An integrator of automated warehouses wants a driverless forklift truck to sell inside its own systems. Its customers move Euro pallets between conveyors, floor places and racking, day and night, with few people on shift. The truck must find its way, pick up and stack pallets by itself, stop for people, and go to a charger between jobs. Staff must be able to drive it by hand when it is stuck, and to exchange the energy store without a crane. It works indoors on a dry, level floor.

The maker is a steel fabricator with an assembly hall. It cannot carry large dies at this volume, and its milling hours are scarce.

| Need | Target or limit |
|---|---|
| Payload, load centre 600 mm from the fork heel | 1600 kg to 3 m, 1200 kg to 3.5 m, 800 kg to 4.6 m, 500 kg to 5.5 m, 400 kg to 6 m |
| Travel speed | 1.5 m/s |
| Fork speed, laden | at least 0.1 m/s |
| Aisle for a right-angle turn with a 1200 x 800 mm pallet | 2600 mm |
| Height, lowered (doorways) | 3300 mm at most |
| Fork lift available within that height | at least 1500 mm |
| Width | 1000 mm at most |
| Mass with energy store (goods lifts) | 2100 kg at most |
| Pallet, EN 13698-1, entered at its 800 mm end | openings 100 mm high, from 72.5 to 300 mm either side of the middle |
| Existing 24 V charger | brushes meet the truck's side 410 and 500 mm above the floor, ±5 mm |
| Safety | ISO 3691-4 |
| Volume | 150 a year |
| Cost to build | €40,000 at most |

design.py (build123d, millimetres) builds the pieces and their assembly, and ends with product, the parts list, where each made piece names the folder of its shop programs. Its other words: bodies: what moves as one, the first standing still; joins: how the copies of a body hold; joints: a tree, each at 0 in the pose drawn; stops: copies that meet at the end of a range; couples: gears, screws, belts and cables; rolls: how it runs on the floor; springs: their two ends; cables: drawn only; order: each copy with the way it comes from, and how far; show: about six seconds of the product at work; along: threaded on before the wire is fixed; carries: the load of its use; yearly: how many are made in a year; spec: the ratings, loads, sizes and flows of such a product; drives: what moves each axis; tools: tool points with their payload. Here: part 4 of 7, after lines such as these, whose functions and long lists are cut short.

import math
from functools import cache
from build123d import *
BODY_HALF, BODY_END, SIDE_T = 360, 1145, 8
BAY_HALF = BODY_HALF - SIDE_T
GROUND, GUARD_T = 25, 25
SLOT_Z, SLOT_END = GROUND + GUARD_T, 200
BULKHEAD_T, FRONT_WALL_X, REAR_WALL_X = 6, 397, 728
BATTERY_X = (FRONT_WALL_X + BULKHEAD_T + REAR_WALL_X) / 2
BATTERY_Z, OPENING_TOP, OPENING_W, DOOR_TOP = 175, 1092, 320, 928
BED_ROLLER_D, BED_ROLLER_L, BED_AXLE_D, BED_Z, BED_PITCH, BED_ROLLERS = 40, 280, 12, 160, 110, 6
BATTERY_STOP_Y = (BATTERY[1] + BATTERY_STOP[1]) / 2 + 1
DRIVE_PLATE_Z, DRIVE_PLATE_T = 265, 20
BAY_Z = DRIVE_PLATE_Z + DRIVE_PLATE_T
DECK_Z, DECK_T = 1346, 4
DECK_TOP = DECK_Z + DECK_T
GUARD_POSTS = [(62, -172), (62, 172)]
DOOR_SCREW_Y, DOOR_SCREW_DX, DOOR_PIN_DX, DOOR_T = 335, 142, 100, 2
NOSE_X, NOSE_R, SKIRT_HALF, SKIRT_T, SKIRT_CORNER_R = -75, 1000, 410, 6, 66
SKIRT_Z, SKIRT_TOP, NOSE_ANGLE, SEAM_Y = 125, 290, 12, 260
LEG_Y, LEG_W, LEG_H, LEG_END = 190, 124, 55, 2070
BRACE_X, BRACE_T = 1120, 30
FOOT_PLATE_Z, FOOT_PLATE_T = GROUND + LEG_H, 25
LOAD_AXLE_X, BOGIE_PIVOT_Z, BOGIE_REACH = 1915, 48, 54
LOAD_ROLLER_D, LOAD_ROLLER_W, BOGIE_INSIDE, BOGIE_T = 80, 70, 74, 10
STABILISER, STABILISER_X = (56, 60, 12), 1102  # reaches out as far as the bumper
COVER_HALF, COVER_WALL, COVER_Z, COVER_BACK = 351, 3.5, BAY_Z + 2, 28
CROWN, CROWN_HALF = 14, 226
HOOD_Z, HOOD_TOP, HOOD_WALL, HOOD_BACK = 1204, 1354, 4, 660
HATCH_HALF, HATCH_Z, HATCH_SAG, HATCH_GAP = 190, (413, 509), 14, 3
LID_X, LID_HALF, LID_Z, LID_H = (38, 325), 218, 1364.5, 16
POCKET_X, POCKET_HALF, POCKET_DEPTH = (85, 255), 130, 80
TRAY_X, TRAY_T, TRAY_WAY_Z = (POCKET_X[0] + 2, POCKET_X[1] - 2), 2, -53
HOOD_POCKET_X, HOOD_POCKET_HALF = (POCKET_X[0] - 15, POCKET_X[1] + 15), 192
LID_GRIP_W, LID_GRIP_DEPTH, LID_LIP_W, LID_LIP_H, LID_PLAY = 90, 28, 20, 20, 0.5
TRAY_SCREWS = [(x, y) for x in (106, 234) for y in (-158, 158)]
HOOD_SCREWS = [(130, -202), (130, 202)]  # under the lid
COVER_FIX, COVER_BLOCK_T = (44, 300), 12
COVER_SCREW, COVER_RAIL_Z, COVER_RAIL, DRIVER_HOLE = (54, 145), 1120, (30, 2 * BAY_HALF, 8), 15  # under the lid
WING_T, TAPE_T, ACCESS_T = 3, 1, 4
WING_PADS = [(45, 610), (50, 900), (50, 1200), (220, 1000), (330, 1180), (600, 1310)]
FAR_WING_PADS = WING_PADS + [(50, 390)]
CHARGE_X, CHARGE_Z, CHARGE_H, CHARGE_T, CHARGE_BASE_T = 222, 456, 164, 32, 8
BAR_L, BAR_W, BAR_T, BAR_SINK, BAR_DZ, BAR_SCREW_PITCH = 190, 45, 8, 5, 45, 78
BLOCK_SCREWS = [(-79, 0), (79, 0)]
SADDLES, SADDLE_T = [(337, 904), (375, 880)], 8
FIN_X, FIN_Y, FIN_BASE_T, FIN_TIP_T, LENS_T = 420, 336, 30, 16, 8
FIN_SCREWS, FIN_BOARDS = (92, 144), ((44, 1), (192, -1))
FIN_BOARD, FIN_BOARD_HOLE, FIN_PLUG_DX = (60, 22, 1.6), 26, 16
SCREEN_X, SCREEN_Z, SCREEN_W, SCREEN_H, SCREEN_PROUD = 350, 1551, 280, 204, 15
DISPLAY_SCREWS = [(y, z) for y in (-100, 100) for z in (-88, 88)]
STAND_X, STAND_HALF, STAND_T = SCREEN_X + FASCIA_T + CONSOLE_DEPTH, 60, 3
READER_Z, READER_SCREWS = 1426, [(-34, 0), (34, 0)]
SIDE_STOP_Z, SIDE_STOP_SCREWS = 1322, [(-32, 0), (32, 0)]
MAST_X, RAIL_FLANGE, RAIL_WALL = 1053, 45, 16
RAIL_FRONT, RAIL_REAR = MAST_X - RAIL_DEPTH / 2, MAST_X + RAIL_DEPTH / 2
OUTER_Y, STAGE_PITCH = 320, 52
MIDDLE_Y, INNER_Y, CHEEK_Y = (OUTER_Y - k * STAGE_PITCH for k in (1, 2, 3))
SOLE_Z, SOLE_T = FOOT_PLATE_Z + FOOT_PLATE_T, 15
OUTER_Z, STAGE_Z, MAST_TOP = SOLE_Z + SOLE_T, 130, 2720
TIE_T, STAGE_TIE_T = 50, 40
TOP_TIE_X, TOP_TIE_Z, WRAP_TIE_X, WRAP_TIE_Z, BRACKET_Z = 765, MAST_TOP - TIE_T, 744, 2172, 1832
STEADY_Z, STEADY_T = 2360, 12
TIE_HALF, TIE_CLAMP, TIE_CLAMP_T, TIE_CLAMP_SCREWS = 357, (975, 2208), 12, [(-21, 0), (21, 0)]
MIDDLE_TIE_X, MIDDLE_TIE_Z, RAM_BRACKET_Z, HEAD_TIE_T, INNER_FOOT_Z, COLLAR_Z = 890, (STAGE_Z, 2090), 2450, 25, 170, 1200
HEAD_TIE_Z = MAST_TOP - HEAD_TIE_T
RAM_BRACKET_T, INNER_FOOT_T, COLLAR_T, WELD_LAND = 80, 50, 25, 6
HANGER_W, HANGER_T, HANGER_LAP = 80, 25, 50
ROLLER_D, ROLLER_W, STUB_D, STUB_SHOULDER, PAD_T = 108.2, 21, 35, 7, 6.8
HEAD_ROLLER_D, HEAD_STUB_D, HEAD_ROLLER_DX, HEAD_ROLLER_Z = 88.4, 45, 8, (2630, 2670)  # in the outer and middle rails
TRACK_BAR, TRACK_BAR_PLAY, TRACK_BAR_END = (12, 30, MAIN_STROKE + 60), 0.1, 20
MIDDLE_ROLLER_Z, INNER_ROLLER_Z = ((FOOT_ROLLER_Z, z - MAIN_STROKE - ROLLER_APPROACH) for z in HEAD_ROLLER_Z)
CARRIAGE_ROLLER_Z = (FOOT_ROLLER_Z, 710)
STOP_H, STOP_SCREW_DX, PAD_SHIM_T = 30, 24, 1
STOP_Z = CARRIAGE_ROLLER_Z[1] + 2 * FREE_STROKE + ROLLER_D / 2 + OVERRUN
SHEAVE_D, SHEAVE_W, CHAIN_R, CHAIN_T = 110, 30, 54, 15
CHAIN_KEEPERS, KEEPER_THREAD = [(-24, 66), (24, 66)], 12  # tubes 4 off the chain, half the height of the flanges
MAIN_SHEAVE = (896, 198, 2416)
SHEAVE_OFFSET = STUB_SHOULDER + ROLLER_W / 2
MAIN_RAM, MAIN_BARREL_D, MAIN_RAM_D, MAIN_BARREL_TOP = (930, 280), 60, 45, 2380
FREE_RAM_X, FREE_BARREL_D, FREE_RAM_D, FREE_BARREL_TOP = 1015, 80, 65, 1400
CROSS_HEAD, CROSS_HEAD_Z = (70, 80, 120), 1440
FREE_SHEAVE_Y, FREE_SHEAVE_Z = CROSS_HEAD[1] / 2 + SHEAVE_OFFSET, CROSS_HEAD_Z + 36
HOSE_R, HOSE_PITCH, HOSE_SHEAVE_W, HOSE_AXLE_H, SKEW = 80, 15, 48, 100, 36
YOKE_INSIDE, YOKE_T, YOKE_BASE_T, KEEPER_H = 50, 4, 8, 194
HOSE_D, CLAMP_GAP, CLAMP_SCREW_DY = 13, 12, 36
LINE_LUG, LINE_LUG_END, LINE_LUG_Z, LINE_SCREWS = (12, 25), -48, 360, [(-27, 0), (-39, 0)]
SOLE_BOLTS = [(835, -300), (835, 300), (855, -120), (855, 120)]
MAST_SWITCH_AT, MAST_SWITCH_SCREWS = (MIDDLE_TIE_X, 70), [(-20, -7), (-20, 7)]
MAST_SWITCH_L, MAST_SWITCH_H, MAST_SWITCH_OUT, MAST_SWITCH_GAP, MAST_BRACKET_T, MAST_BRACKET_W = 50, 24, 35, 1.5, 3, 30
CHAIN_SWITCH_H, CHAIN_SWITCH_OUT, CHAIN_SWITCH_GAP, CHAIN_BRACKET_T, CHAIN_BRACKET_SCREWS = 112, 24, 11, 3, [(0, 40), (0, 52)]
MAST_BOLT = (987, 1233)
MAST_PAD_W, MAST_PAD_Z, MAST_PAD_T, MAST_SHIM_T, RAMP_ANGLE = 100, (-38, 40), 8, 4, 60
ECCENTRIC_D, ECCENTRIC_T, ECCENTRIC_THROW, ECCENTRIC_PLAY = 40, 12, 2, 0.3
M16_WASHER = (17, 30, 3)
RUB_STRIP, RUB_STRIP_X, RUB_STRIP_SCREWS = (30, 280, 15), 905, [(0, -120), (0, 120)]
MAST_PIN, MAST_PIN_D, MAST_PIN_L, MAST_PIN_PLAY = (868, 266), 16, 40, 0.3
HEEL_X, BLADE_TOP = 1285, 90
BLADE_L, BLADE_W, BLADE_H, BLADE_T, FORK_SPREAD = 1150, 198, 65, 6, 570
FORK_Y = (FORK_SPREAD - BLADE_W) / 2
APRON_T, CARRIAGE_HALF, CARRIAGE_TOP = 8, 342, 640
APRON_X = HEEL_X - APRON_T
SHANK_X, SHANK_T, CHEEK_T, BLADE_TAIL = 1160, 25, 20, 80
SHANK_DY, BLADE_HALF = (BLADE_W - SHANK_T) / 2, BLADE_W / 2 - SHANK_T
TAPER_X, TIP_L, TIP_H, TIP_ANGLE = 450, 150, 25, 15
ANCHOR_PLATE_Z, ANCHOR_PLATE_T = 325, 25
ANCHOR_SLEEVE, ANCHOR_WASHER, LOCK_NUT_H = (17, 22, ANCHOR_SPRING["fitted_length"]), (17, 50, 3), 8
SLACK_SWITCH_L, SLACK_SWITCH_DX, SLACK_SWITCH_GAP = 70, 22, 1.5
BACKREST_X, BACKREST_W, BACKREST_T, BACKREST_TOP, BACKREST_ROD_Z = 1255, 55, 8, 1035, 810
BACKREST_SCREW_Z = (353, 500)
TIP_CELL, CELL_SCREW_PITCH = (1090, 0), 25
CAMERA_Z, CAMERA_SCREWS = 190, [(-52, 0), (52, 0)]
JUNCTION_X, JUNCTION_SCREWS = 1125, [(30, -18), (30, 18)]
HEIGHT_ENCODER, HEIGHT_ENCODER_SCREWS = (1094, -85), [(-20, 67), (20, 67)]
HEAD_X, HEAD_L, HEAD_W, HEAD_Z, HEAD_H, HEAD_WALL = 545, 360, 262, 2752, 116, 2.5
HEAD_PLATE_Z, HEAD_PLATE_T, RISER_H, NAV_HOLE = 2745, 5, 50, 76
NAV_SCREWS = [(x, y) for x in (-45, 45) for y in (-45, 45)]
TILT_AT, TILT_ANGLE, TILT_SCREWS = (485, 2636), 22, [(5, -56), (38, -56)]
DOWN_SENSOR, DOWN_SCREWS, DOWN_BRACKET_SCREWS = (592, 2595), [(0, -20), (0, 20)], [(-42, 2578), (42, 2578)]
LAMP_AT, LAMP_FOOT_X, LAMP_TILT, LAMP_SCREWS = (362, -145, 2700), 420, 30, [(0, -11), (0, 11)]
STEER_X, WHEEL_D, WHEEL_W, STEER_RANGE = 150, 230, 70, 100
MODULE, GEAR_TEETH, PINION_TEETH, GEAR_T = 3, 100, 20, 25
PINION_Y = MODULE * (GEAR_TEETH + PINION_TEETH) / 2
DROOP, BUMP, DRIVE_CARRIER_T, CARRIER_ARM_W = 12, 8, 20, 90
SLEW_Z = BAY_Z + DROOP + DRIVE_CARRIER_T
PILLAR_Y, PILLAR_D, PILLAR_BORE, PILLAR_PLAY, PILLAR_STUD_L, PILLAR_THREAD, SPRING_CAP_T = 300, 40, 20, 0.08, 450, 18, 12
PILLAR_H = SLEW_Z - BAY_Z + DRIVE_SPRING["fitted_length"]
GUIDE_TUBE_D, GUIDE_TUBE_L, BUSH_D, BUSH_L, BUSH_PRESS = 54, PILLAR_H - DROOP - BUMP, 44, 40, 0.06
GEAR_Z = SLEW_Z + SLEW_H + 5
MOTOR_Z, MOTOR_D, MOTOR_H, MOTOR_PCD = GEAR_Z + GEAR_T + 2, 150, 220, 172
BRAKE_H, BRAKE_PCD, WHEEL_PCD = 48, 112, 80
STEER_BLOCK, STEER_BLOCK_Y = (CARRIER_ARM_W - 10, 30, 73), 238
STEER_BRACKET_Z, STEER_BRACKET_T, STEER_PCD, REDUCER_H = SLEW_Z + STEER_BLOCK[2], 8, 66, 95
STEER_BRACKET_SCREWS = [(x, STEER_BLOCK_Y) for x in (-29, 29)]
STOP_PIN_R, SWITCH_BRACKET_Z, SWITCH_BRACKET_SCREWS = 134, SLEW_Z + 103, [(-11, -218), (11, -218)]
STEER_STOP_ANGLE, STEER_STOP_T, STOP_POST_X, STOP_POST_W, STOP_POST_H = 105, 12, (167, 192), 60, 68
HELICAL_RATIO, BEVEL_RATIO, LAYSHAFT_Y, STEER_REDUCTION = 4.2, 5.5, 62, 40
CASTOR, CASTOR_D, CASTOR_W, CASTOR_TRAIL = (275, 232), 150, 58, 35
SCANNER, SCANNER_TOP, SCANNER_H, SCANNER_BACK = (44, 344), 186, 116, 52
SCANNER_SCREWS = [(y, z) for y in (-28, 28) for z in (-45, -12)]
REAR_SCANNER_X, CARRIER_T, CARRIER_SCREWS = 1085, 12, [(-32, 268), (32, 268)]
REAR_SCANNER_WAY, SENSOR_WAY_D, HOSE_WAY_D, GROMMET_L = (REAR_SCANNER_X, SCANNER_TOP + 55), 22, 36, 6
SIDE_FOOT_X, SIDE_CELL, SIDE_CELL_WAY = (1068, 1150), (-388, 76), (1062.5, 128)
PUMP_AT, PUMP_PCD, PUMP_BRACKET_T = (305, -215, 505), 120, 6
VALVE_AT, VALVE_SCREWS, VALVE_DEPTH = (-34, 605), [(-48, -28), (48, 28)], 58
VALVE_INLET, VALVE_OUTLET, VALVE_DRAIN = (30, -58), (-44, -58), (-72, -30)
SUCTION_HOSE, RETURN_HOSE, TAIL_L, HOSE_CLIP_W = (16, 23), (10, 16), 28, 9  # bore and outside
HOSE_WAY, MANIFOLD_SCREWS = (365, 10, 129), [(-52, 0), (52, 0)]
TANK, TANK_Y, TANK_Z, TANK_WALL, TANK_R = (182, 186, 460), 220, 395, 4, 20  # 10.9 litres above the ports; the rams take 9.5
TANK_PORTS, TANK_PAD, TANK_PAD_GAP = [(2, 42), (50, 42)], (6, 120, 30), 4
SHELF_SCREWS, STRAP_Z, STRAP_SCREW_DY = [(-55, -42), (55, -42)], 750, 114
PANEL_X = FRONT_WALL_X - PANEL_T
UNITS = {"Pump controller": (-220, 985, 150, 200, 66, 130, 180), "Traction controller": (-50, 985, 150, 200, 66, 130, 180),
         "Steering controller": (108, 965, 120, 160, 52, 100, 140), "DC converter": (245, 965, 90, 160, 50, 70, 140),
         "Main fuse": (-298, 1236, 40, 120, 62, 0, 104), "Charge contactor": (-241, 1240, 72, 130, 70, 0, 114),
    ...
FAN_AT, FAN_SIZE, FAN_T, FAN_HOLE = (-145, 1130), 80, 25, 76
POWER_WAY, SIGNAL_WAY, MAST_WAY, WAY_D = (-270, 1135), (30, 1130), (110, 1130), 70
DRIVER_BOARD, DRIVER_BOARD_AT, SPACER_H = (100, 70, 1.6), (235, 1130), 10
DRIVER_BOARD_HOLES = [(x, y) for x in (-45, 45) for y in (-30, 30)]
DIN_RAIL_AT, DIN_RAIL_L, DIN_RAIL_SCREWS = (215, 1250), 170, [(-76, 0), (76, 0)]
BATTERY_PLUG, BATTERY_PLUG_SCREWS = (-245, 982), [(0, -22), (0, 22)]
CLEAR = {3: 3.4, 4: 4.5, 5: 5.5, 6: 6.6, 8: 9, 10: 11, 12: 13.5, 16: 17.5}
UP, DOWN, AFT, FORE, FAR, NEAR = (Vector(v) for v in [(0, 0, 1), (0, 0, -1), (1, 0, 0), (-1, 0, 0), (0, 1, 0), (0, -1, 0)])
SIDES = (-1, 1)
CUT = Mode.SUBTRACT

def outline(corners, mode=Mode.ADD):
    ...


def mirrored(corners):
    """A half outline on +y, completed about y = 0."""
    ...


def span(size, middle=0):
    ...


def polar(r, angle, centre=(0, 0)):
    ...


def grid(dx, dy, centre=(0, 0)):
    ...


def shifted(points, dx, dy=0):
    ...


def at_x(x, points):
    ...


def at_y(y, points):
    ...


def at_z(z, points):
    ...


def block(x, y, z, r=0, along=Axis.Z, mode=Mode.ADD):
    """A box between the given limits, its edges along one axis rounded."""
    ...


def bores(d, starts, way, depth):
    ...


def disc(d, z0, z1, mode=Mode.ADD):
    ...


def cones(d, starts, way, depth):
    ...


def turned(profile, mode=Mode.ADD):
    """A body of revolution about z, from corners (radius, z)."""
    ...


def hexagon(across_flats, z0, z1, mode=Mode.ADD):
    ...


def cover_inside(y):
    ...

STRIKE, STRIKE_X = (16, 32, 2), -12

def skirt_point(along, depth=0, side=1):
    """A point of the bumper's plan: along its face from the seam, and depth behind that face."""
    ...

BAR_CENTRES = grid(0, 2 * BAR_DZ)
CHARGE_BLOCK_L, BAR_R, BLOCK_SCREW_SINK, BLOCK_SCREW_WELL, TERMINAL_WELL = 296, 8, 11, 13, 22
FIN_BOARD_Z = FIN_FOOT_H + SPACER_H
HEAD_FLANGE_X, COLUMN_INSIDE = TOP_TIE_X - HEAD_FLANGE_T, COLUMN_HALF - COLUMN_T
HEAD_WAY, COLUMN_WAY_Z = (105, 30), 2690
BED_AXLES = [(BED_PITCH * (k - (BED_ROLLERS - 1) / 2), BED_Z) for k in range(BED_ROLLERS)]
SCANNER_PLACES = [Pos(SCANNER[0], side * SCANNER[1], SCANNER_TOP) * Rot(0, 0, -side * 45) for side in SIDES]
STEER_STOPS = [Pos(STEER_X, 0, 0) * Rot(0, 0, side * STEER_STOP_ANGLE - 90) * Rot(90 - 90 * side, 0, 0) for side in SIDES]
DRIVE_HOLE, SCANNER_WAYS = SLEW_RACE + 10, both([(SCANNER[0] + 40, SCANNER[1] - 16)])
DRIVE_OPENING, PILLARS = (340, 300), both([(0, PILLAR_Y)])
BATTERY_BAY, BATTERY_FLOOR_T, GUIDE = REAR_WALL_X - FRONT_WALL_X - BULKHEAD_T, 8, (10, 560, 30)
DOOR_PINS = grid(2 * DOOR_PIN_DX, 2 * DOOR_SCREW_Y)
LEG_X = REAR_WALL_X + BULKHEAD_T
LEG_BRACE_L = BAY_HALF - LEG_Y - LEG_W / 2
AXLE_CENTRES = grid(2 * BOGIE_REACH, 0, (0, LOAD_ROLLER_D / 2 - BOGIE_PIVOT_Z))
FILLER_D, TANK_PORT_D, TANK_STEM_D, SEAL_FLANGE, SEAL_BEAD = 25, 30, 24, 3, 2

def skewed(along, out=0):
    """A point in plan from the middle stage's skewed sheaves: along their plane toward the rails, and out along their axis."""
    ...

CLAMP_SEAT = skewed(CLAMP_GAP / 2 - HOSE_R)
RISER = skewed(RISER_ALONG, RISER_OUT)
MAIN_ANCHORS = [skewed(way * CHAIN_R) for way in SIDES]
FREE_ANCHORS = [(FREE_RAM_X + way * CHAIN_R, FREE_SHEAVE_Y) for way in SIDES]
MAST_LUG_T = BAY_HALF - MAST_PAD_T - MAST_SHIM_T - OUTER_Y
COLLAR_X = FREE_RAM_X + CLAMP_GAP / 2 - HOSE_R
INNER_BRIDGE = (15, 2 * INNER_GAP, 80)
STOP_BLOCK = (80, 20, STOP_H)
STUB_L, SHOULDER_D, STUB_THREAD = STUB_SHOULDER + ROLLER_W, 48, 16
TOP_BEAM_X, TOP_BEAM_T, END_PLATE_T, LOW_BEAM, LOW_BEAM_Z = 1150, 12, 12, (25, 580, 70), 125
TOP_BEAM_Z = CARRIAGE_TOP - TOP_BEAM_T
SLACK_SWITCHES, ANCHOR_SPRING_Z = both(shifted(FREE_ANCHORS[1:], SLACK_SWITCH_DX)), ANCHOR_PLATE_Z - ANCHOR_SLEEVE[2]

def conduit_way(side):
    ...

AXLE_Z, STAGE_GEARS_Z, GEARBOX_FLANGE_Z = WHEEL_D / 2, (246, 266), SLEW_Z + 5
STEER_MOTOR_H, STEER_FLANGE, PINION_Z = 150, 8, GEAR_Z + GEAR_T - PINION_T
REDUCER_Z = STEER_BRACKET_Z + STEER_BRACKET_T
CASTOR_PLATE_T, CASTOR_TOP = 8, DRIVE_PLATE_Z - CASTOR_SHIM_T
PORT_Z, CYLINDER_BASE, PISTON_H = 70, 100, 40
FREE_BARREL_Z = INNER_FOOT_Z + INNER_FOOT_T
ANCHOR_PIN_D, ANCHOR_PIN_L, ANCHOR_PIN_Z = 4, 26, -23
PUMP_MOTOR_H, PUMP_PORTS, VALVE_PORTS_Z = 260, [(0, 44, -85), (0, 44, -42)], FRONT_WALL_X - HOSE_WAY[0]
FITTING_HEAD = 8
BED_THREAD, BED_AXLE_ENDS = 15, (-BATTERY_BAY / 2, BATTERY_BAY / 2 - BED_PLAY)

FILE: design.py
def make_safety_scanner():
    """Hangs upside down from z = 0 and looks toward -x."""
    with BuildPart() as part:
        with BuildSketch():
            outline(mirrored([(-SCANNER_BACK, 51, 50), (SCANNER_BACK, 51, 6)]))
        extrude(amount=-62)
        bores(5, at_x(SCANNER_BACK, SCANNER_SCREWS), FORE, 10)
    return part.part


def make_safety_scanner_window():
    with BuildPart() as part:
        turned([(0, -62), (47, -62), (47, -68), (38, -72), (45, 8 - SCANNER_H), (45, -SCANNER_H, 3), (0, -SCANNER_H)])
    return part.part


def make_tilted_scanner_body():
    """Along z, toward the cap of its optics."""
    with BuildPart() as part:
        with BuildSketch():
            outline(mirrored([(-58, 56, 52), (52, 56, 10)]))
        extrude(amount=-34)
        block((-8, 52), span(2 * COLUMN_INSIDE), (-72, -40), 4, Axis.Y)
        block((-8, 52), span(80), (-40, -34))
        bores(5, at_x(-58, grid(14, 0, (0, -17))), AFT, 2)  # status lights
        for side in SIDES:
            bores(5, at_y(side * COLUMN_INSIDE, TILT_SCREWS), NEAR * side, 10)
    return part.part


def make_tilted_scanner_window():
    with BuildPart() as part:
        with BuildSketch():
            outline(mirrored([(-58, 56, 52), (52, 56, 30)]))
        extrude(amount=55)
        turned([(0, 55), (50, 55), (48, 66), (38, 70), (46, 120), (49, 121), (49, 135, 4), (38, 135), (37, 133), (0, 133)])
        block((-58, -54), span(30), (10, 32), 3, Axis.X, CUT)  # the display
    return part.part


def make_downward_sensor():
    with BuildPart() as part:
        block(span(60), span(60), (-34, 0), 8)
        turned([(0, -34), (26, -34), (31, -60), (33, -61), (33, -70, 3), (0, -70)])
        bores(4, at_z(0, DOWN_SCREWS), DOWN, 10)
    return part.part


def make_navigation_scanner():
    with BuildPart() as part:
        block(span(106), span(106), (0, 6), 6)
        block(span(92), span(92), (6, 58), 32)
        bores(CLEAR[4], at_z(0, NAV_SCREWS), UP, 6)
    return part.part


def make_navigation_scanner_window():
    with BuildPart() as part:
        turned([(0, 58), (35, 58), (33, 128), (35, 129), (35, 136, 3), (0, 136)])
    return part.part


LAMP_SIZE, LAMP_THREADS = (52, 165, 44), at_z(HEAD_PLATE_Z - LAMP_AT[2], shifted(LAMP_SCREWS, LAMP_FOOT_X - LAMP_AT[0]))


def make_spot_lamp():
    with BuildPart() as part:
        Box(*LAMP_SIZE)
        fillet(part.edges(), 9)
        cones(26, [(-LAMP_SIZE[0] / 2, 29 * k, 0) for k in range(-2, 3)], AFT, 8)
    return part.part


def make_spot_lamp_foot():
    x, top = LAMP_FOOT_X - LAMP_AT[0], HEAD_PLATE_Z - LAMP_AT[2]
    back = polar(LAMP_SIZE[0] / 2, LAMP_TILT)
    with BuildPart() as part:
        with BuildSketch(Plane.XZ):
            outline([polar(-12, LAMP_TILT + 90, back), (x + 14, 12, 8), (x + 14, top), (x - 16, top), polar(12, LAMP_TILT + 90, back)])
        extrude(amount=20, both=True)
        bores(6, LAMP_THREADS, DOWN, 14)
    return part.part


def make_touchscreen():
    with BuildPart() as part:
        block((-SCREEN_PROUD, 0), span(SCREEN_W), span(SCREEN_H), 8, Axis.X)
        chamfer(part.edges().group_by(Axis.X)[0], 2)
        block((0, 30), span(230), span(150), 4, Axis.X)
        block((-SCREEN_PROUD, 2 - SCREEN_PROUD), span(222), span(140), mode=CUT)
        bores(4, at_x(0, DISPLAY_SCREWS), FORE, 10)
        bores(5, [(-SCREEN_PROUD, -60, 84)], AFT, 1)  # the light sensor
    return part.part


def make_touchscreen_glass():
    with BuildPart() as part:
        block((0.5 - SCREEN_PROUD, 2 - SCREEN_PROUD), span(222), span(140))
    return part.part


READER_DEPTH, READER_SEAT = 48, 6


def make_card_reader():
    with BuildPart() as part:
        block((-READER_DEPTH, 0), span(92), span(42), 10, Axis.X)
        chamfer(part.edges().group_by(Axis.X)[0], 3)
        bores(CLEAR[4], at_x(0, READER_SCREWS), FORE, READER_DEPTH)
        bores(9, at_x(-READER_SEAT, READER_SCREWS), FORE, READER_DEPTH)
        block((-READER_DEPTH, 1 - READER_DEPTH), span(50), span(10), 3, Axis.X, CUT)  # the status light
    return part.part


def make_push_button():
    with BuildPart() as part:
        turned([(0, -34), (11, -34), (11, 0), (14.5, 0), (13.5, 5), (10.5, 5), (10.5, 3.5), (0, 3.5)])
    return part.part


def make_key_switch():
    with BuildPart() as part:
        add(make_push_button())
        block(span(2.4), span(8), (3.5, 12))
        block(span(4), span(22), (12, 32), 6, Axis.X)
    return part.part


def make_emergency_stop_body():
    with BuildPart() as part:
        turned([(0, -38), (11, -38), (11, 0), (18, 0), (15, 16), (0, 16)])
    return part.part


def mushroom():
    with BuildPart() as part:
        turned([(0, 0), (11, 0), (11, 4), (18, 6), (18, 18, 7), (0, 18)])
    return part.part


SIDE_STOP_T = 22


def make_side_stop_housing():
    with BuildPart() as part:
        block(span(84), span(46), (0, 6), 6)
        block(span(46), span(46), (6, SIDE_STOP_T), 6)
        bores(CLEAR[5], at_z(0, SIDE_STOP_SCREWS), UP, 6)
    return part.part


# ================================================================ standard parts
CAP_HEAD = {3: 5.5, 4: 7, 5: 8.5, 6: 10, 8: 13, 10: 16, 12: 18, 16: 24}
BUTTON_HEAD = {4: 7.6, 5: 9.5, 6: 10.5, 8: 14, 10: 17.5}
HEX_KEY = {3: 2.5, 4: 3, 5: 4, 6: 5, 8: 6, 10: 8, 12: 10}


@cache
def make_screw(standard, d, length):
    r = d / 2
    with BuildPart() as part:
        turned([(0, -length), (r - 0.1 * d, -length), (r, 0.1 * d - length), (r, 0), (0, 0)])
        if standard == "ISO4762":
            turned([(0, 0), (CAP_HEAD[d] / 2, 0), (CAP_HEAD[d] / 2, 0.9 * d), (CAP_HEAD[d] / 2 - 0.09 * d, d), (0, d)])
            hexagon(HEX_KEY[d], 0.45 * d, d, CUT)
        elif standard == "ISO7380":
            head = BUTTON_HEAD[d] / 2
            turned([(0, 0), (head, 0), (head, 0.08 * d), (0.9 * head, 0.22 * d), (0.4 * head, 0.55 * d), (0, 0.55 * d)])
            hexagon(0.58 * d, 0.2 * d, d, CUT)
        elif standard == "ISO10642":
            turned([(0, -0.62 * d), (r, -0.62 * d), (1.12 * d, 0), (0, 0)])
            hexagon(0.62 * d, -0.44 * d, 0, CUT)
        elif standard == "ISO4017":
            hexagon(CAP_HEAD[d], 0, 0.63 * d)
        else:
            hexagon(r, -0.6 * d, 0, CUT)
    return part.part


def make_nut(d, across_flats, height, collar=0):
    with BuildPart() as part:
        hexagon(across_flats, 0, height)
        if collar:
            disc(0.9 * across_flats, height, height + collar)
        disc(d, 0, height + collar, CUT)
    return part.part


def make_pillar_stud():
    with BuildPart() as part:
        disc(16, -PILLAR_STUD_L, 0)
        chamfer(part.edges().filter_by(GeomType.CIRCLE), 0.6)
    return part.part


def pin(d, length, bevel=0):
    with BuildPart() as part:
        disc(d, 0, length)
        if bevel:
            chamfer(part.edges().filter_by(GeomType.CIRCLE), bevel)
    return part.part


# ================================================================ where the copies go
def facing(point, way, x_way=None):
    """A place whose z points the given way."""
    return Location(Plane(point, x_dir=x_way or (NEAR if abs(Vector(way).X) > 0.99 else None if 0.01 < abs(Vector(way).X) else AFT),
                          z_dir=way))


def pair(x, y, z):
    return [Pos(x, side * y, z) for side in SIDES]


def flipped_pair(z, height=0, x=0, y=0):
    """A piece drawn for the far side serves the near side upside down."""
    return [Pos(x, -y, z + height) * Rot(180, 0, 0), Pos(x, y, z)]


def turned_pair(x, y, z):
    return [Pos(x, -y, z) * Rot(0, 0, 180), Pos(x, y, z)]


def each(frames, *locals_):
    return [frame * local for frame in frames for local in locals_]


def driven(points, way, frames=(Location(),)):
    """Places of screws whose shanks point the given way."""
    return each(frames, *[facing(point, -way) for point in points])


HERE = [Location()]
STEER, STEER_MOTOR = Pos(STEER_X, 0, 0), Pos(STEER_X, PINION_Y, REDUCER_Z)
PINION_TURN = Rot(0, 0, 180 / PINION_TEETH)
PILLAR_FEET = [STEER * Pos(p) for p in at_z(BAY_Z, PILLARS)]
SPRING_CAPS = each(PILLAR_FEET, Pos(0, 0, PILLAR_H))
WHEEL, BRAKE = STEER * Pos(0, 0, AXLE_Z), STEER * Pos(0, 0, MOTOR_Z + MOTOR_H)
CASTORS, BOGIES = pair(*CASTOR, 0), pair(LOAD_AXLE_X, LEG_Y, BOGIE_PIVOT_Z)
LOAD_AXLES = each(BOGIES, *[facing(p, FAR) for p in at_y(0, AXLE_CENTRES)])
LOAD_BEARINGS = each(LOAD_AXLES, Pos(0, 0, -LOAD_ROLLER_W / 2), Pos(0, 0, LOAD_ROLLER_W / 2 - 14))
ROLLER_STUBS = [facing((MAST_X, side * y, z), FAR * side)
                for y, heights in [(MIDDLE_Y, MIDDLE_ROLLER_Z), (INNER_Y, INNER_ROLLER_Z), (CHEEK_Y, CARRIAGE_ROLLER_Z)] for z in heights
                for side in SIDES]
HEAD_STUBS = [facing((MAST_X + HEAD_ROLLER_DX, side * (y - RAIL_WALL), z), NEAR * side)
              for y, z in zip((OUTER_Y, MIDDLE_Y), HEAD_ROLLER_Z) for side in SIDES]
TRACK_BAR_X = MAST_X + HEAD_ROLLER_DX - (HEAD_ROLLER_D + TRACK_BAR[0]) / 2 - TRACK_BAR_PLAY
RUB_SEAT = Pos(RUB_STRIP_X, 0, MIDDLE_TIE_Z[1] + STAGE_TIE_T)
MAST_BOLT_SEATS = [facing((MAST_BOLT[0], side * BAY_HALF, MAST_BOLT[1]), FAR * side) for side in SIDES]
SKEWS = [Pos(MAIN_SHEAVE[0], side * MAIN_SHEAVE[1], 0) * Rot(0, 0, -side * SKEW) for side in SIDES]
SHEAVE_STUBS = [frame * facing((0, side * SHEAVE_OFFSET, MAIN_SHEAVE[2]), NEAR * side) for frame, side in zip(SKEWS, SIDES)]
SHEAVE_STUBS += [facing((FREE_RAM_X, side * CROSS_HEAD[1] / 2, FREE_SHEAVE_Z), FAR * side) for side in SIDES]
STUBS = ROLLER_STUBS + SHEAVE_STUBS
KEEPER_SEATS = [Pos(0, 0, z) * stub * Pos(x, 0, 0) for stub in SHEAVE_STUBS for x, z in CHAIN_KEEPERS]
ON_SHIM = Pos(0, 0, STUB_L + PAD_SHIM_T)
PAD_SEATS = each(ROLLER_STUBS, ON_SHIM) + each(SHEAVE_STUBS, Pos(0, 0, STUB_L)) + each(HEAD_STUBS, ON_SHIM)
YOKES = each(SKEWS, Pos(0, 0, HEAD_TIE_Z) * Rot(0, 180, 0)) + [Pos(FREE_RAM_X, 0, CROSS_HEAD_Z + CROSS_HEAD[2])]
HOSE_AXLES, YOKE_HALF = each(YOKES, facing((0, 0, HOSE_AXLE_H), FAR)), YOKE_INSIDE / 2 + YOKE_T
MAIN_CYLINDERS, STEADIES = pair(*MAIN_RAM, OUTER_Z), [facing((MAIN_RAM[0], side * MAIN_RAM[1], STEADY_Z), FAR * side) for side in SIDES]
FREE_PORT_TURN = math.degrees(math.atan2(skewed(HOSE_R)[1], FREE_RAM_X - skewed(HOSE_R)[0]))
FREE_CYLINDER = Pos(FREE_RAM_X, 0, FREE_BARREL_Z) * Rot(0, 0, FREE_PORT_TURN)
ANCHOR_SEATS = [(Pos(x, side * y, z) * Rot(0, 0, -side * turn), t) for (x, y), z, t, turn in [
    (MAIN_ANCHORS[0], BRACKET_Z, TIE_T, SKEW), (MAIN_ANCHORS[1], INNER_FOOT_Z, INNER_FOOT_T, SKEW),
    (FREE_ANCHORS[1], ANCHOR_SPRING_Z - ANCHOR_WASHER[2] - LOCK_NUT_H, 0, 0),
    (FREE_ANCHORS[0], INNER_FOOT_Z, INNER_FOOT_T, 0)] for side in SIDES]
ANCHOR_SPRINGS = pair(*FREE_ANCHORS[1], ANCHOR_SPRING_Z)
CLAMPS = [Pos(CLAMP_SEAT[0], side * CLAMP_SEAT[1], BRACKET_Z + TIE_T / 2) * Rot(0, 0, -side * SKEW)
          for side in SIDES] + [Pos(COLLAR_X, 0, COLLAR_Z + COLLAR_T / 2)]
LINE_LUGS = [frame * Pos(HOSE_R + CLAMP_GAP / 2, 0, LINE_LUG_Z) * Rot(90 - 90 * side, 0, 0) for frame, side in zip(SKEWS, SIDES)]
P_CLIPS = [Pos(*RISER, BRACKET_Z + TIE_T / 2) * Rot(0, 0, -SKEW), Pos(*RISER, WRAP_TIE_Z + TIE_T / 2) * Rot(0, 0, 90)]
CHARGER = facing((CHARGE_X, -BODY_HALF, CHARGE_Z), NEAR)
BAR_TOP, LUG_Z, LUG_T, TERMINAL_NUT_H = CHARGE_BASE_T + CHARGE_T - BAR_SINK + BAR_T, -16, 2, 6.8
FINS, CONSOLE, STAND = pair(FIN_X, FIN_Y, HOOD_TOP), Pos(SCREEN_X, 0, SCREEN_Z), Pos(STAND_X, 0, DECK_TOP)
FIN_LAMPS = each(FINS, *[Pos(x, 0, FIN_BOARD_Z) * Rot(0, 0, 90 - 90 * way) for x, way in FIN_BOARDS])
SIDE_STOPS = [facing((MAST_X, side * OUTER_Y, SIDE_STOP_Z), FAR * side) for side in SIDES]
HEAD_TOP = Pos(HEAD_X, 0, HEAD_PLATE_Z + HEAD_PLATE_T)
REAR_SCANNER = Pos(REAR_SCANNER_X, BODY_HALF + CARRIER_T + SCANNER_BACK, SCANNER_TOP) * Rot(0, 0, -90)
SHROUD, OIL_TANK = Pos(REAR_SCANNER_X, BODY_HALF, 0), Pos(FRONT_WALL_X - TANK[0] / 2, TANK_Y, TANK_Z)
TANK_SEALS = driven(at_y(-TANK[1] / 2, TANK_PORTS), FAR, [OIL_TANK])
VALVE, MANIFOLD, PLUG = facing((FRONT_WALL_X, *VALVE_AT), FORE), Pos(LEG_X, *HOSE_WAY[1:]), Pos(REAR_WALL_X, *BATTERY_PLUG)
TANK_FITTINGS, PUMP_FITTING = each(TANK_SEALS, Pos(0, 0, SEAL_FLANGE)), Pos(PUMP_AT) * facing(PUMP_PORTS[0], FAR)
SUCTION_TAILS = each([TANK_FITTINGS[0], PUMP_FITTING], Pos(0, 0, FITTING_HEAD))
RETURN_TAILS = [TANK_FITTINGS[1] * Pos(0, 0, FITTING_HEAD), VALVE * facing((*VALVE_DRAIN, VALVE_PORTS_Z), NEAR)]
DIN_RAIL, BOARD_SEAT = facing((PANEL_X, *DIN_RAIL_AT), FORE), facing((PANEL_X, *DRIVER_BOARD_AT), FORE)
CATCH_Y, CATCH_Z = HATCH_HALF + HATCH_GAP, 462
CATCHES = [facing((cover_inside(CATCH_Y) + 0.12, side * CATCH_Y, CATCH_Z), (1, -side * slope, 0), (slope, side, 0)) for side in SIDES
           for slope in [2 * CROWN * CATCH_Y / CROWN_HALF ** 2]]
HATCH_TOP = facing((cover_inside(0) + 0.12, 0, HATCH_Z[1] + HATCH_GAP / 2), AFT)
FORKS = pair(HEEL_X, FORK_Y, BLADE_TOP)
CONDUIT_ENDS = [fork * facing(end, (Vector(end) - Vector(corner)).normalized())
                for fork, way in zip(FORKS, map(conduit_way, SIDES)) for end, corner in (way[:2], way[:-3:-1])]
PHOTOCELLS = each(FORKS, facing((*TIP_CELL, -BLADE_T), DOWN)) + [facing((SIDE_FOOT_X[0], *SIDE_CELL), FORE, UP)]
POCKET_MIDDLE, LID_MAGNET_H = sum(POCKET_X) / 2, LID_Z + LID_H - COVER_WALL - DECK_TOP - 2
CENTRE_SWITCH = STEER * Pos(0, -STOP_PIN_R, SWITCH_BRACKET_Z)
BED = [facing(p, AFT) for p in at_x(BATTERY_X, BED_AXLES)]
MAST_BRACKET = Pos(*MAST_SWITCH_AT, OUTER_Z)
MAST_SWITCH = MAST_BRACKET * facing((0, 0, MAST_SWITCH_H), FORE)
CHAIN_BRACKETS = [frame * Pos(-CHAIN_R, 0, BRACKET_Z + TIE_T) * Rot(0, 0, 90 - 90 * side) for frame, side in zip(SKEWS, SIDES)]
CHAIN_SWITCHES = each(CHAIN_BRACKETS, facing((0, 0, CHAIN_SWITCH_H), FAR))
WASHER_T = 1.6
BLOCK_SEATS = driven(at_z(CHARGE_BASE_T + CHARGE_T - BLOCK_SCREW_SINK, BLOCK_SCREWS), DOWN, [CHARGER])
COVER_SEATS = pair(*COVER_SCREW, COVER_RAIL_Z + COVER_BLOCK_T)

PLACES = {
    # Chassis
    "Near side plate": [Pos(0, SIDE_T / 2 - BODY_HALF, 0)], "Far side plate": [Pos(0, BODY_HALF - SIDE_T / 2, 0)],
    "Front bulkhead": [Pos(FRONT_WALL_X, 0, 0)], "Rear bulkhead": [Pos(REAR_WALL_X, 0, 0)],
    "Drive plate": [Pos(0, 0, DRIVE_PLATE_Z)], "Scanner guard": [Pos(0, 0, GROUND)],
    "Guard post": [Pos(p) for p in at_z(SLOT_Z, GUARD_POSTS)],
    "Battery floor": [Pos(BATTERY_X, 0, BATTERY_Z - BATTERY_FLOOR_T)],
    "Battery guide": [Pos(BATTERY_X + way * (BATTERY_BAY - GUIDE[0]) / 2, 0, BATTERY_Z + GUIDE[2] / 2) * Rot(0, 0, 90 - 90 * way)
                      for way in SIDES],
    "Panel lug": [Pos(BATTERY_X + way * DOOR_SCREW_DX, side * DOOR_SCREW_Y, DOOR_TOP - DOOR_T) * Rot(0, 0, 90 - 90 * way) for way in SIDES
                  for side in SIDES],
    "Cover rail": [Pos(COVER_SCREW[0], 0, COVER_RAIL_Z)],
    "Deck": [Pos(0, 0, DECK_Z)], "Foot plate": [Pos(0, 0, FOOT_PLATE_Z)], "Leg": BOGIES,
    "Leg brace": pair(BRACE_X, BAY_HALF - LEG_BRACE_L / 2, GROUND + LEG_H / 2), "Leg tie": [Pos(BRACE_X, 0, GROUND + LEG_H / 2)],
    "Side foot": [Pos(SIDE_FOOT_X[0], -BODY_HALF, 0)], "Rear scanner guard": [SHROUD * Pos(0, 0, GROUND)],
    "Stabiliser pad": pair(STABILISER_X, SKIRT_HALF - STABILISER[1] / 2, GROUND - STABILISER[2] / 2),
    "Mast pad": turned_pair(MAST_BOLT[0], BAY_HALF - MAST_PAD_T / 2, MAST_BOLT[1]),
    "Skirt post": [Pos(*skirt_point(0, SKIRT_T, side), SKIRT_Z) * Rot(0, 0, -side * NOSE_ANGLE) for side in SIDES],
    # Load wheels and castors
    "Bogie plate": each(BOGIES, *pair(0, (BOGIE_INSIDE + BOGIE_T) / 2, 0)), "Bogie pin": each(BOGIES, facing((0, 0, 0), FAR)),
    "Roller axle": LOAD_AXLES, "Load roller": LOAD_AXLES, "Load bearing inner ring": LOAD_BEARINGS,
    "Load bearing outer ring": LOAD_BEARINGS,
    "Roller shim": each(LOAD_AXLES, Pos(0, 0, -BOGIE_INSIDE / 2), Pos(0, 0, LOAD_ROLLER_W / 2)),
    "Castor shim": pair(*CASTOR, CASTOR_TOP),
    "Castor plate": CASTORS, "Castor fork": CASTORS, "Castor wheel": each(CASTORS, Pos(CASTOR_TRAIL, 0, CASTOR_D / 2)),
    # Drive suspension
    "Drive carrier": [STEER * Pos(0, 0, SLEW_Z)], "Guide tube": each(PILLAR_FEET, Pos(0, 0, DROOP + GUIDE_TUBE_L / 2)),

    "Guide bush": each(PILLAR_FEET, Pos(0, 0, DROOP), Pos(0, 0, DROOP + GUIDE_TUBE_L - BUSH_L)), "Guide pillar": PILLAR_FEET,
    "Pillar stud": each(PILLAR_FEET, Pos(0, 0, PILLAR_STUD_L - PILLAR_THREAD)),
    "Drive spring": each(PILLAR_FEET, Pos(0, 0, SLEW_Z - BAY_Z)), "Spring cap": SPRING_CAPS,
    "Pillar washer": each(SPRING_CAPS, Pos(0, 0, SPRING_CAP_T)), "Pillar nut": each(SPRING_CAPS, Pos(0, 0, SPRING_CAP_T + M16_WASHER[2])),
    # Traction and steering
    "Gearbox housing": [STEER], "Gearbox pinion": [STEER], "Gearbox layshaft": [STEER * Pos(0, LAYSHAFT_Y, 0)], "Gearbox output": [WHEEL],
    "Drive wheel hub": [WHEEL], "Drive tyre": [WHEEL],
    "Slewing outer ring": [STEER * Pos(0, 0, SLEW_Z)], "Slewing inner ring": [STEER * Pos(0, 0, GEARBOX_FLANGE_Z)],
    "Steering gear": [STEER * Pos(0, 0, GEAR_Z)],
    "Steering stop pin": [STEER * Pos(0, -STOP_PIN_R, GEAR_Z + 2)],
    "Steering stop post": each([Pos(0, 0, SLEW_Z + STOP_POST_H / 2)], *STEER_STOPS),
    "Steering stop": each([Pos(0, 0, SLEW_Z + STOP_POST_H + STEER_STOP_T / 2)], *STEER_STOPS),
    "Traction motor stator": [STEER * Pos(0, 0, MOTOR_Z)], "Traction motor rotor": [STEER * Pos(0, 0, MOTOR_Z)],
    "Brake body": [BRAKE], "Brake disc": [BRAKE], "Traction encoder": [BRAKE * Pos(0, 0, BRAKE_H)],
    "Steering block": [Pos(STEER_X, STEER_BLOCK_Y, SLEW_Z)], "Steering bracket": [Pos(STEER_X, PINION_Y, STEER_BRACKET_Z)],
    "Bracket washer": driven(at_z(REDUCER_Z, STEER_BRACKET_SCREWS), DOWN, [STEER]),
    "Steering reducer": [STEER_MOTOR], "Steering output shaft": [STEER_MOTOR * PINION_TURN],
    "Pinion key": [STEER_MOTOR * PINION_TURN], "Steering pinion": [Pos(STEER_X, PINION_Y, PINION_Z) * PINION_TURN],
    "Pinion washer": [Pos(STEER_X, PINION_Y, PINION_Z - 3)],
    "Steering motor stator": [STEER_MOTOR * Pos(0, 0, REDUCER_H)], "Steering motor rotor": [STEER_MOTOR * Pos(0, 0, REDUCER_H)],
    "Steering sun gear": [STEER_MOTOR], "Steering encoder": [STEER_MOTOR * Pos(0, 0, REDUCER_H + STEER_MOTOR_H)],
    "Switch bracket": [Pos(STEER_X, -STOP_PIN_R, SLEW_Z)], "Centre switch": [CENTRE_SWITCH * Pos(0, 0, -19)],
    "Centre switch nut": each([CENTRE_SWITCH], Pos(0, 0, -6), Pos(0, 0, 3)),
    # Outer mast
    "Outer rail": turned_pair(MAST_X, OUTER_Y, OUTER_Z), "Mast sole": [Pos(0, 0, SOLE_Z)], "Top tie": [Pos(0, 0, TOP_TIE_Z)],
    "Wrap tie": [Pos(0, 0, WRAP_TIE_Z)],
    "Cylinder bracket": flipped_pair(BRACKET_Z + TIE_T / 2), "Mast lug": pair(MAST_BOLT[0], OUTER_Y + MAST_LUG_T / 2, MAST_BOLT[1]),
    "Mast pin": pair(*MAST_PIN, FOOT_PLATE_Z + 3), "Sole washer": driven(at_z(OUTER_Z, SOLE_BOLTS), DOWN),
    "Mast eccentric": each(MAST_BOLT_SEATS, Pos(0, -ECCENTRIC_THROW, 0)),
    "Mast shim": [facing((MAST_BOLT[0], side * (OUTER_Y + MAST_LUG_T), MAST_BOLT[1]), FAR * side) for side in SIDES],
    "Hose clamp": CLAMPS, "Cable clip": P_CLIPS,
    "Tie clamp": [facing((TIE_CLAMP[0], side * TIE_HALF, TIE_CLAMP[1]), FAR * side) for side in SIDES],
    "Mast switch bracket": [MAST_BRACKET], "Mast switch": [MAST_SWITCH * Pos(0, 0, MAST_SWITCH_GAP)],
    "Mast switch nut": each([MAST_SWITCH], Pos(0, 0, MAST_SWITCH_OUT - MAST_BRACKET_T - 6), Pos(0, 0, MAST_SWITCH_OUT)),
    "Chain switch bracket": CHAIN_BRACKETS,
    "Chain switch": each(CHAIN_SWITCHES, Pos(0, 0, CHAIN_SWITCH_GAP)),
    "Chain switch nut": each(CHAIN_SWITCHES, Pos(0, 0, CHAIN_SWITCH_OUT - 6), Pos(0, 0, CHAIN_SWITCH_OUT + CHAIN_BRACKET_T)),
    "Steady lug": pair(MAIN_RAM[0], OUTER_Y + STEADY_T / 2, STEADY_Z),
    "Steady nut": each(STEADIES, Pos(0, 0, OUTER_Y + STEADY_T - MAIN_RAM[1])),
    "Main cylinder barrel": MAIN_CYLINDERS, "Main cylinder ram": MAIN_CYLINDERS,
    # Middle and inner mast
    "Middle rail": turned_pair(MAST_X, MIDDLE_Y, STAGE_Z), "Middle foot": [Pos(0, 0, MIDDLE_TIE_Z[0])],
    "Middle tie": [Pos(0, 0, MIDDLE_TIE_Z[1])], "Middle head": [Pos(0, 0, HEAD_TIE_Z)],
    "Rub strip": [RUB_SEAT], "Rub strip sleeve": [RUB_SEAT * Pos(p) for p in RUB_STRIP_SCREWS],
    "Track bar": [place for y, z in zip((MIDDLE_Y, INNER_Y), HEAD_ROLLER_Z)
                  for place in pair(TRACK_BAR_X, y + TRACK_BAR[1] / 2, z + TRACK_BAR_END - TRACK_BAR[2] / 2)],
    "Ram bracket": flipped_pair(RAM_BRACKET_Z, RAM_BRACKET_T),
    "Sheave hanger": [frame * Pos(0, side * (SHEAVE_OFFSET + HANGER_T / 2), MAIN_SHEAVE[2]) for frame, side in zip(SKEWS, SIDES)],
    "Inner rail": turned_pair(MAST_X, INNER_Y, STAGE_Z), "Inner foot": [Pos(0, 0, INNER_FOOT_Z)], "Cylinder collar": [Pos(0, 0, COLLAR_Z)],
    "Line lug": LINE_LUGS, "Line spacer": driven(at_x(0, LINE_SCREWS), AFT, LINE_LUGS), "Line clip": each(LINE_LUGS, Pos(-CLAMP_GAP, 0, 0)),
    "Inner bridge": [Pos(RAIL_REAR - INNER_BRIDGE[0] / 2, 0, MAST_TOP - INNER_BRIDGE[2] / 2)],
    "Free lift barrel": [FREE_CYLINDER], "Free lift ram": [FREE_CYLINDER], "Cross head": [Pos(FREE_RAM_X, 0, CROSS_HEAD_Z)],
    "Burst valve": [place * facing((3 - d / 2, 0, PORT_Z), FORE)
                    for place, d in zip(MAIN_CYLINDERS + [FREE_CYLINDER], (MAIN_BARREL_D, MAIN_BARREL_D, FREE_BARREL_D))],
    "Stop block": pair(MAST_X, INNER_Y - RAIL_WALL - STOP_BLOCK[1] / 2, STOP_Z + STOP_H / 2),
    # Rollers, sheaves and chain anchors
    "Roller stub": STUBS, "Pad shim": each(ROLLER_STUBS + HEAD_STUBS, Pos(0, 0, STUB_L)), "Thrust pad": PAD_SEATS,
    "Mast roller inner ring": each(ROLLER_STUBS, Pos(0, 0, STUB_SHOULDER)), "Mast roller": each(ROLLER_STUBS, Pos(0, 0, STUB_SHOULDER)),
    "Head stub": HEAD_STUBS, "Head roller inner ring": each(HEAD_STUBS, Pos(0, 0, STUB_SHOULDER)),
    "Head roller": each(HEAD_STUBS, Pos(0, 0, STUB_SHOULDER)),
    "Sheave bearing inner ring": each(SHEAVE_STUBS, Pos(0, 0, STUB_SHOULDER)),
    "Sheave bearing outer ring": each(SHEAVE_STUBS, Pos(0, 0, STUB_SHOULDER)),
    "Chain sheave": each(SHEAVE_STUBS, Pos(0, 0, SHEAVE_OFFSET)), "Chain keeper": KEEPER_SEATS,
    "Yoke base": YOKES, "Yoke cheek": each(YOKES[:2], *pair(0, YOKE_HALF - YOKE_T / 2, 0)),
    "Keeper cheek": each(YOKES[2:], *pair(0, YOKE_HALF - YOKE_T / 2, 0)),
    "Hose sheave": HOSE_AXLES, "Sheave sleeve": HOSE_AXLES,
    "Sheave nut": each(HOSE_AXLES, Pos(0, 0, YOKE_HALF)), "Keeper nut": each(YOKES[2:], facing((0, YOKE_HALF, KEEPER_H), FAR)),
    "Keeper tube": each(YOKES[2:], facing((0, -YOKE_INSIDE / 2, KEEPER_H), FAR)),
    "Chain anchor": [place for place, _ in ANCHOR_SEATS[:-2]], "Chain adjuster": [place for place, _ in ANCHOR_SEATS[-2:]],
    "Anchor nut": [place * Rot(180, 0, 0) for place, _ in ANCHOR_SEATS],
    "Anchor lock nut": [place * Pos(0, 0, t) for place, t in ANCHOR_SEATS],
    "Anchor pin": [place * facing((-ANCHOR_PIN_L / 2, 0, ANCHOR_PIN_Z), AFT) for place, _ in ANCHOR_SEATS],
    "Anchor washer": each(ANCHOR_SPRINGS, Pos(0, 0, -ANCHOR_WASHER[2])), "Anchor sleeve": ANCHOR_SPRINGS, "Anchor spring": ANCHOR_SPRINGS,
    "Slack chain switch": [Pos(p) for p in at_z(ANCHOR_SPRING_Z + SLACK_SWITCH_GAP, SLACK_SWITCHES)],
    "Slack switch nut": [Pos(p) for p in at_z(ANCHOR_PLATE_Z + ANCHOR_PLATE_T, SLACK_SWITCHES)],
    # Carriage
    "Carriage cheek": pair(MAST_X, CHEEK_Y - CHEEK_T / 2, 0), "Carriage apron": [Pos(APRON_X, 0, 0)],
    "Carriage top beam": [Pos(APRON_X, 0, TOP_BEAM_Z)],
    "Carriage low beam": [Pos(SHANK_X - LOW_BEAM[0] / 2, 0, LOW_BEAM_Z + LOW_BEAM[2] / 2)],
    "Carriage end plate": pair(APRON_X, CARRIAGE_HALF - END_PLATE_T / 2, 0),
    "Anchor plate": [Pos(0, 0, ANCHOR_PLATE_Z)], "Fork shank": each(pair(HEEL_X, FORK_Y, 0), *pair(0, SHANK_DY, 0)),
    "Fork blade": FORKS, "Fork tip": each(FORKS, *flipped_pair(-TIP_H / 2, 0, BLADE_L - TIP_L, BLADE_HALF)),
    "Backrest hoop": [Pos(BACKREST_X, 0, 0)], "Backrest rod": [facing((BACKREST_X, 0, BACKREST_ROD_Z), FAR)],
    "Backrest shim": [facing((BACKREST_X, side * CARRIAGE_HALF, z), FAR * side) for side in SIDES for z in BACKREST_SCREW_Z],
    "Pallet camera": [Pos(APRON_X, 0, CAMERA_Z)], "Junction box": [Pos(JUNCTION_X, 0, ANCHOR_PLATE_Z + ANCHOR_PLATE_T)],
    "Photocell": PHOTOCELLS, "Near conduit": FORKS[:1], "Far conduit": FORKS[1:], "Conduit bush": CONDUIT_ENDS,
    "Height encoder": [Pos(*HEIGHT_ENCODER, SOLE_Z)], "Draw wire end": driven([(*HEIGHT_ENCODER, ANCHOR_PLATE_Z)], UP),
    # Hydraulic unit
    "Pump bracket": [Pos(PUMP_AT)], "Pump motor": [Pos(PUMP_AT)], "Gear pump": [Pos(PUMP_AT)], "Valve block": [VALVE],
    "Pump fitting": [PUMP_FITTING], "Lift manifold": [MANIFOLD],
    "Tank shelf": [Pos(FRONT_WALL_X, TANK_Y, TANK_Z)], "Oil tank": [OIL_TANK], "Tank strap": [Pos(FRONT_WALL_X, TANK_Y, STRAP_Z)],
    "Tank pad": [Pos(FRONT_WALL_X - TANK[0] - TANK_PAD_GAP + TANK_PAD[0] / 2, TANK_Y, STRAP_Z)],
    "Tank seal": TANK_SEALS, "Breather cap": [OIL_TANK * Pos(0, 0, TANK[2])],
    "Suction fitting": TANK_FITTINGS[:1], "Suction hose clip": each(SUCTION_TAILS, Pos(0, 0, TAIL_L / 4)),
    "Return fitting": TANK_FITTINGS[1:], "Return hose clip": each(RETURN_TAILS, Pos(0, 0, TAIL_L / 4)),
    # Supply and controls
    "Battery roller axle": BED, "Battery roller": each(BED, Pos(0, 0, -BED_ROLLER_L / 2)),
    "Shoulder screw": each(BED, Pos(0, 0, BED_AXLE_ENDS[1])), "Battery stop": pair(BATTERY_X, BATTERY_STOP_Y, BATTERY_Z),
    "Battery": [Pos(BATTERY_X, 0, BED_Z + BED_ROLLER_D / 2)], "Battery plug": [PLUG], "Battery plug handle": [PLUG],
    "Electrical panel": [Pos(PANEL_X, 0, 0)], **{name: [facing((PANEL_X, *unit[:2]), FORE)] for name, unit in UNITS.items()},
    "Fan": [facing((PANEL_X, *FAN_AT), FORE)], "DIN rail": [DIN_RAIL], "Safety controller": [DIN_RAIL * Pos(20, 0, 0)],
    "Radio": [DIN_RAIL * Pos(-46, 0, 0)],
    "Board spacer": driven(at_z(0, DRIVER_BOARD_HOLES), DOWN, [BOARD_SEAT]) + each(FIN_LAMPS, Pos(FIN_BOARD_HOLE, 0, -SPACER_H)),
    "Lamp driver board": [BOARD_SEAT * Pos(0, 0, SPACER_H)],
    "Grommet": driven(at_x(PANEL_X, [POWER_WAY, SIGNAL_WAY]), AFT) + driven([(LEG_X, *MAST_WAY)], FORE),
    "Hose grommet": driven([(*HOSE_WAY[:2], BAY_Z)], DOWN) + driven([(x, *HOSE_WAY[1:]) for x in (FRONT_WALL_X, REAR_WALL_X)], AFT),
    "Sensor grommet": driven(at_z(BAY_Z, SCANNER_WAYS), DOWN) + driven(at_y(-BODY_HALF, [SIDE_CELL_WAY]), FAR)
    + driven(at_y(BODY_HALF, [REAR_SCANNER_WAY]), NEAR) + [HEAD_TOP * Pos(HEAD_WAY)]
    + driven([(TRAY_X[1] - TRAY_T, 0, DECK_TOP + TRAY_WAY_Z)], AFT),
    "Charging base": [CHARGER], "Charging block": [CHARGER * Pos(0, 0, CHARGE_BASE_T)],
    "Charging bar": [CHARGER * Pos(p) for p in at_z(BAR_TOP - BAR_T, BAR_CENTRES)],
    "Terminal nut": driven([p for z in (BAR_TOP - BAR_T, LUG_Z + TERMINAL_NUT_H, LUG_Z - LUG_T) for p in at_z(z, BAR_CENTRES)], UP,
                           [CHARGER]),
    "Terminal lug": driven(at_z(LUG_Z, BAR_CENTRES), UP, [CHARGER]), "Cable saddle": driven(at_y(-BAY_HALF, SADDLES), NEAR),
    "Safety scanner": SCANNER_PLACES + [REAR_SCANNER], "Safety scanner window": SCANNER_PLACES + [REAR_SCANNER],
    "Scanner bracket": SCANNER_PLACES,
    "Scanner carrier": [SHROUD], "Scanner shroud": [SHROUD], "Shroud cap": [SHROUD * Pos(0, 0, SKIRT_TOP)],
    "Side stop housing": SIDE_STOPS, "Side emergency stop button": each(SIDE_STOPS, Pos(0, 0, SIDE_STOP_T)),
    # Covers
    "Washer": BLOCK_SEATS + COVER_SEATS, "Front cover": HERE, "Hatch": HERE, "Hatch catch": CATCHES,
    "Hatch strike": each(CATCHES, Pos(STRIKE_X, 0, 0)),
    "Hatch switch": [HATCH_TOP * Pos(0, -15, 0)], "Hatch switch actuator": [HATCH_TOP * Pos(0, 15, 0)],
    "Cover block": flipped_pair(BAY_Z + COVER_BLOCK_T / 2, 0, *COVER_FIX),
    "Cover tongue": flipped_pair(COVER_RAIL_Z + COVER_BLOCK_T / 2, 0, *COVER_SCREW),
    "Cover pin": pair(*COVER_FIX, BAY_Z - 16),
    "Hood": HERE, "Hood spacer": driven(at_z(DECK_TOP, HOOD_SCREWS), DOWN), "Lid": [Pos(0, 0, LID_Z)],
    "Lid lip": pair(POCKET_MIDDLE, HOOD_POCKET_HALF - LID_PLAY - LID_LIP_W / 2, LID_Z + LID_H - COVER_WALL),
    "Lid magnet": pair(POCKET_MIDDLE, TRAY_SCREWS[1][1], DECK_TOP + 2),
    "Controller tray": [Pos(0, 0, DECK_TOP)], "Hand controller": [Pos(POCKET_MIDDLE, 0, DECK_TOP - POCKET_DEPTH + 2)],
    "Wing pad": [Pos(p) for side, pads in zip(SIDES, (WING_PADS, FAR_WING_PADS)) for p in at_y(side * (BODY_HALF + TAPE_T / 2), pads)],
    "Near wing": [Pos(0, -BODY_HALF - TAPE_T, 0)], "Far wing": [Pos(0, BODY_HALF + TAPE_T, 0)], "Access panel": [Pos(0, -BODY_HALF, 0)],
    "Battery panel": turned_pair(BATTERY_X, BODY_HALF, BATTERY_Z), "Panel pin": driven(at_z(BATTERY_Z, shifted(DOOR_PINS, BATTERY_X)), UP),
    "Panel handle": pair(BATTERY_X, DOOR_SCREW_Y, DOOR_TOP),
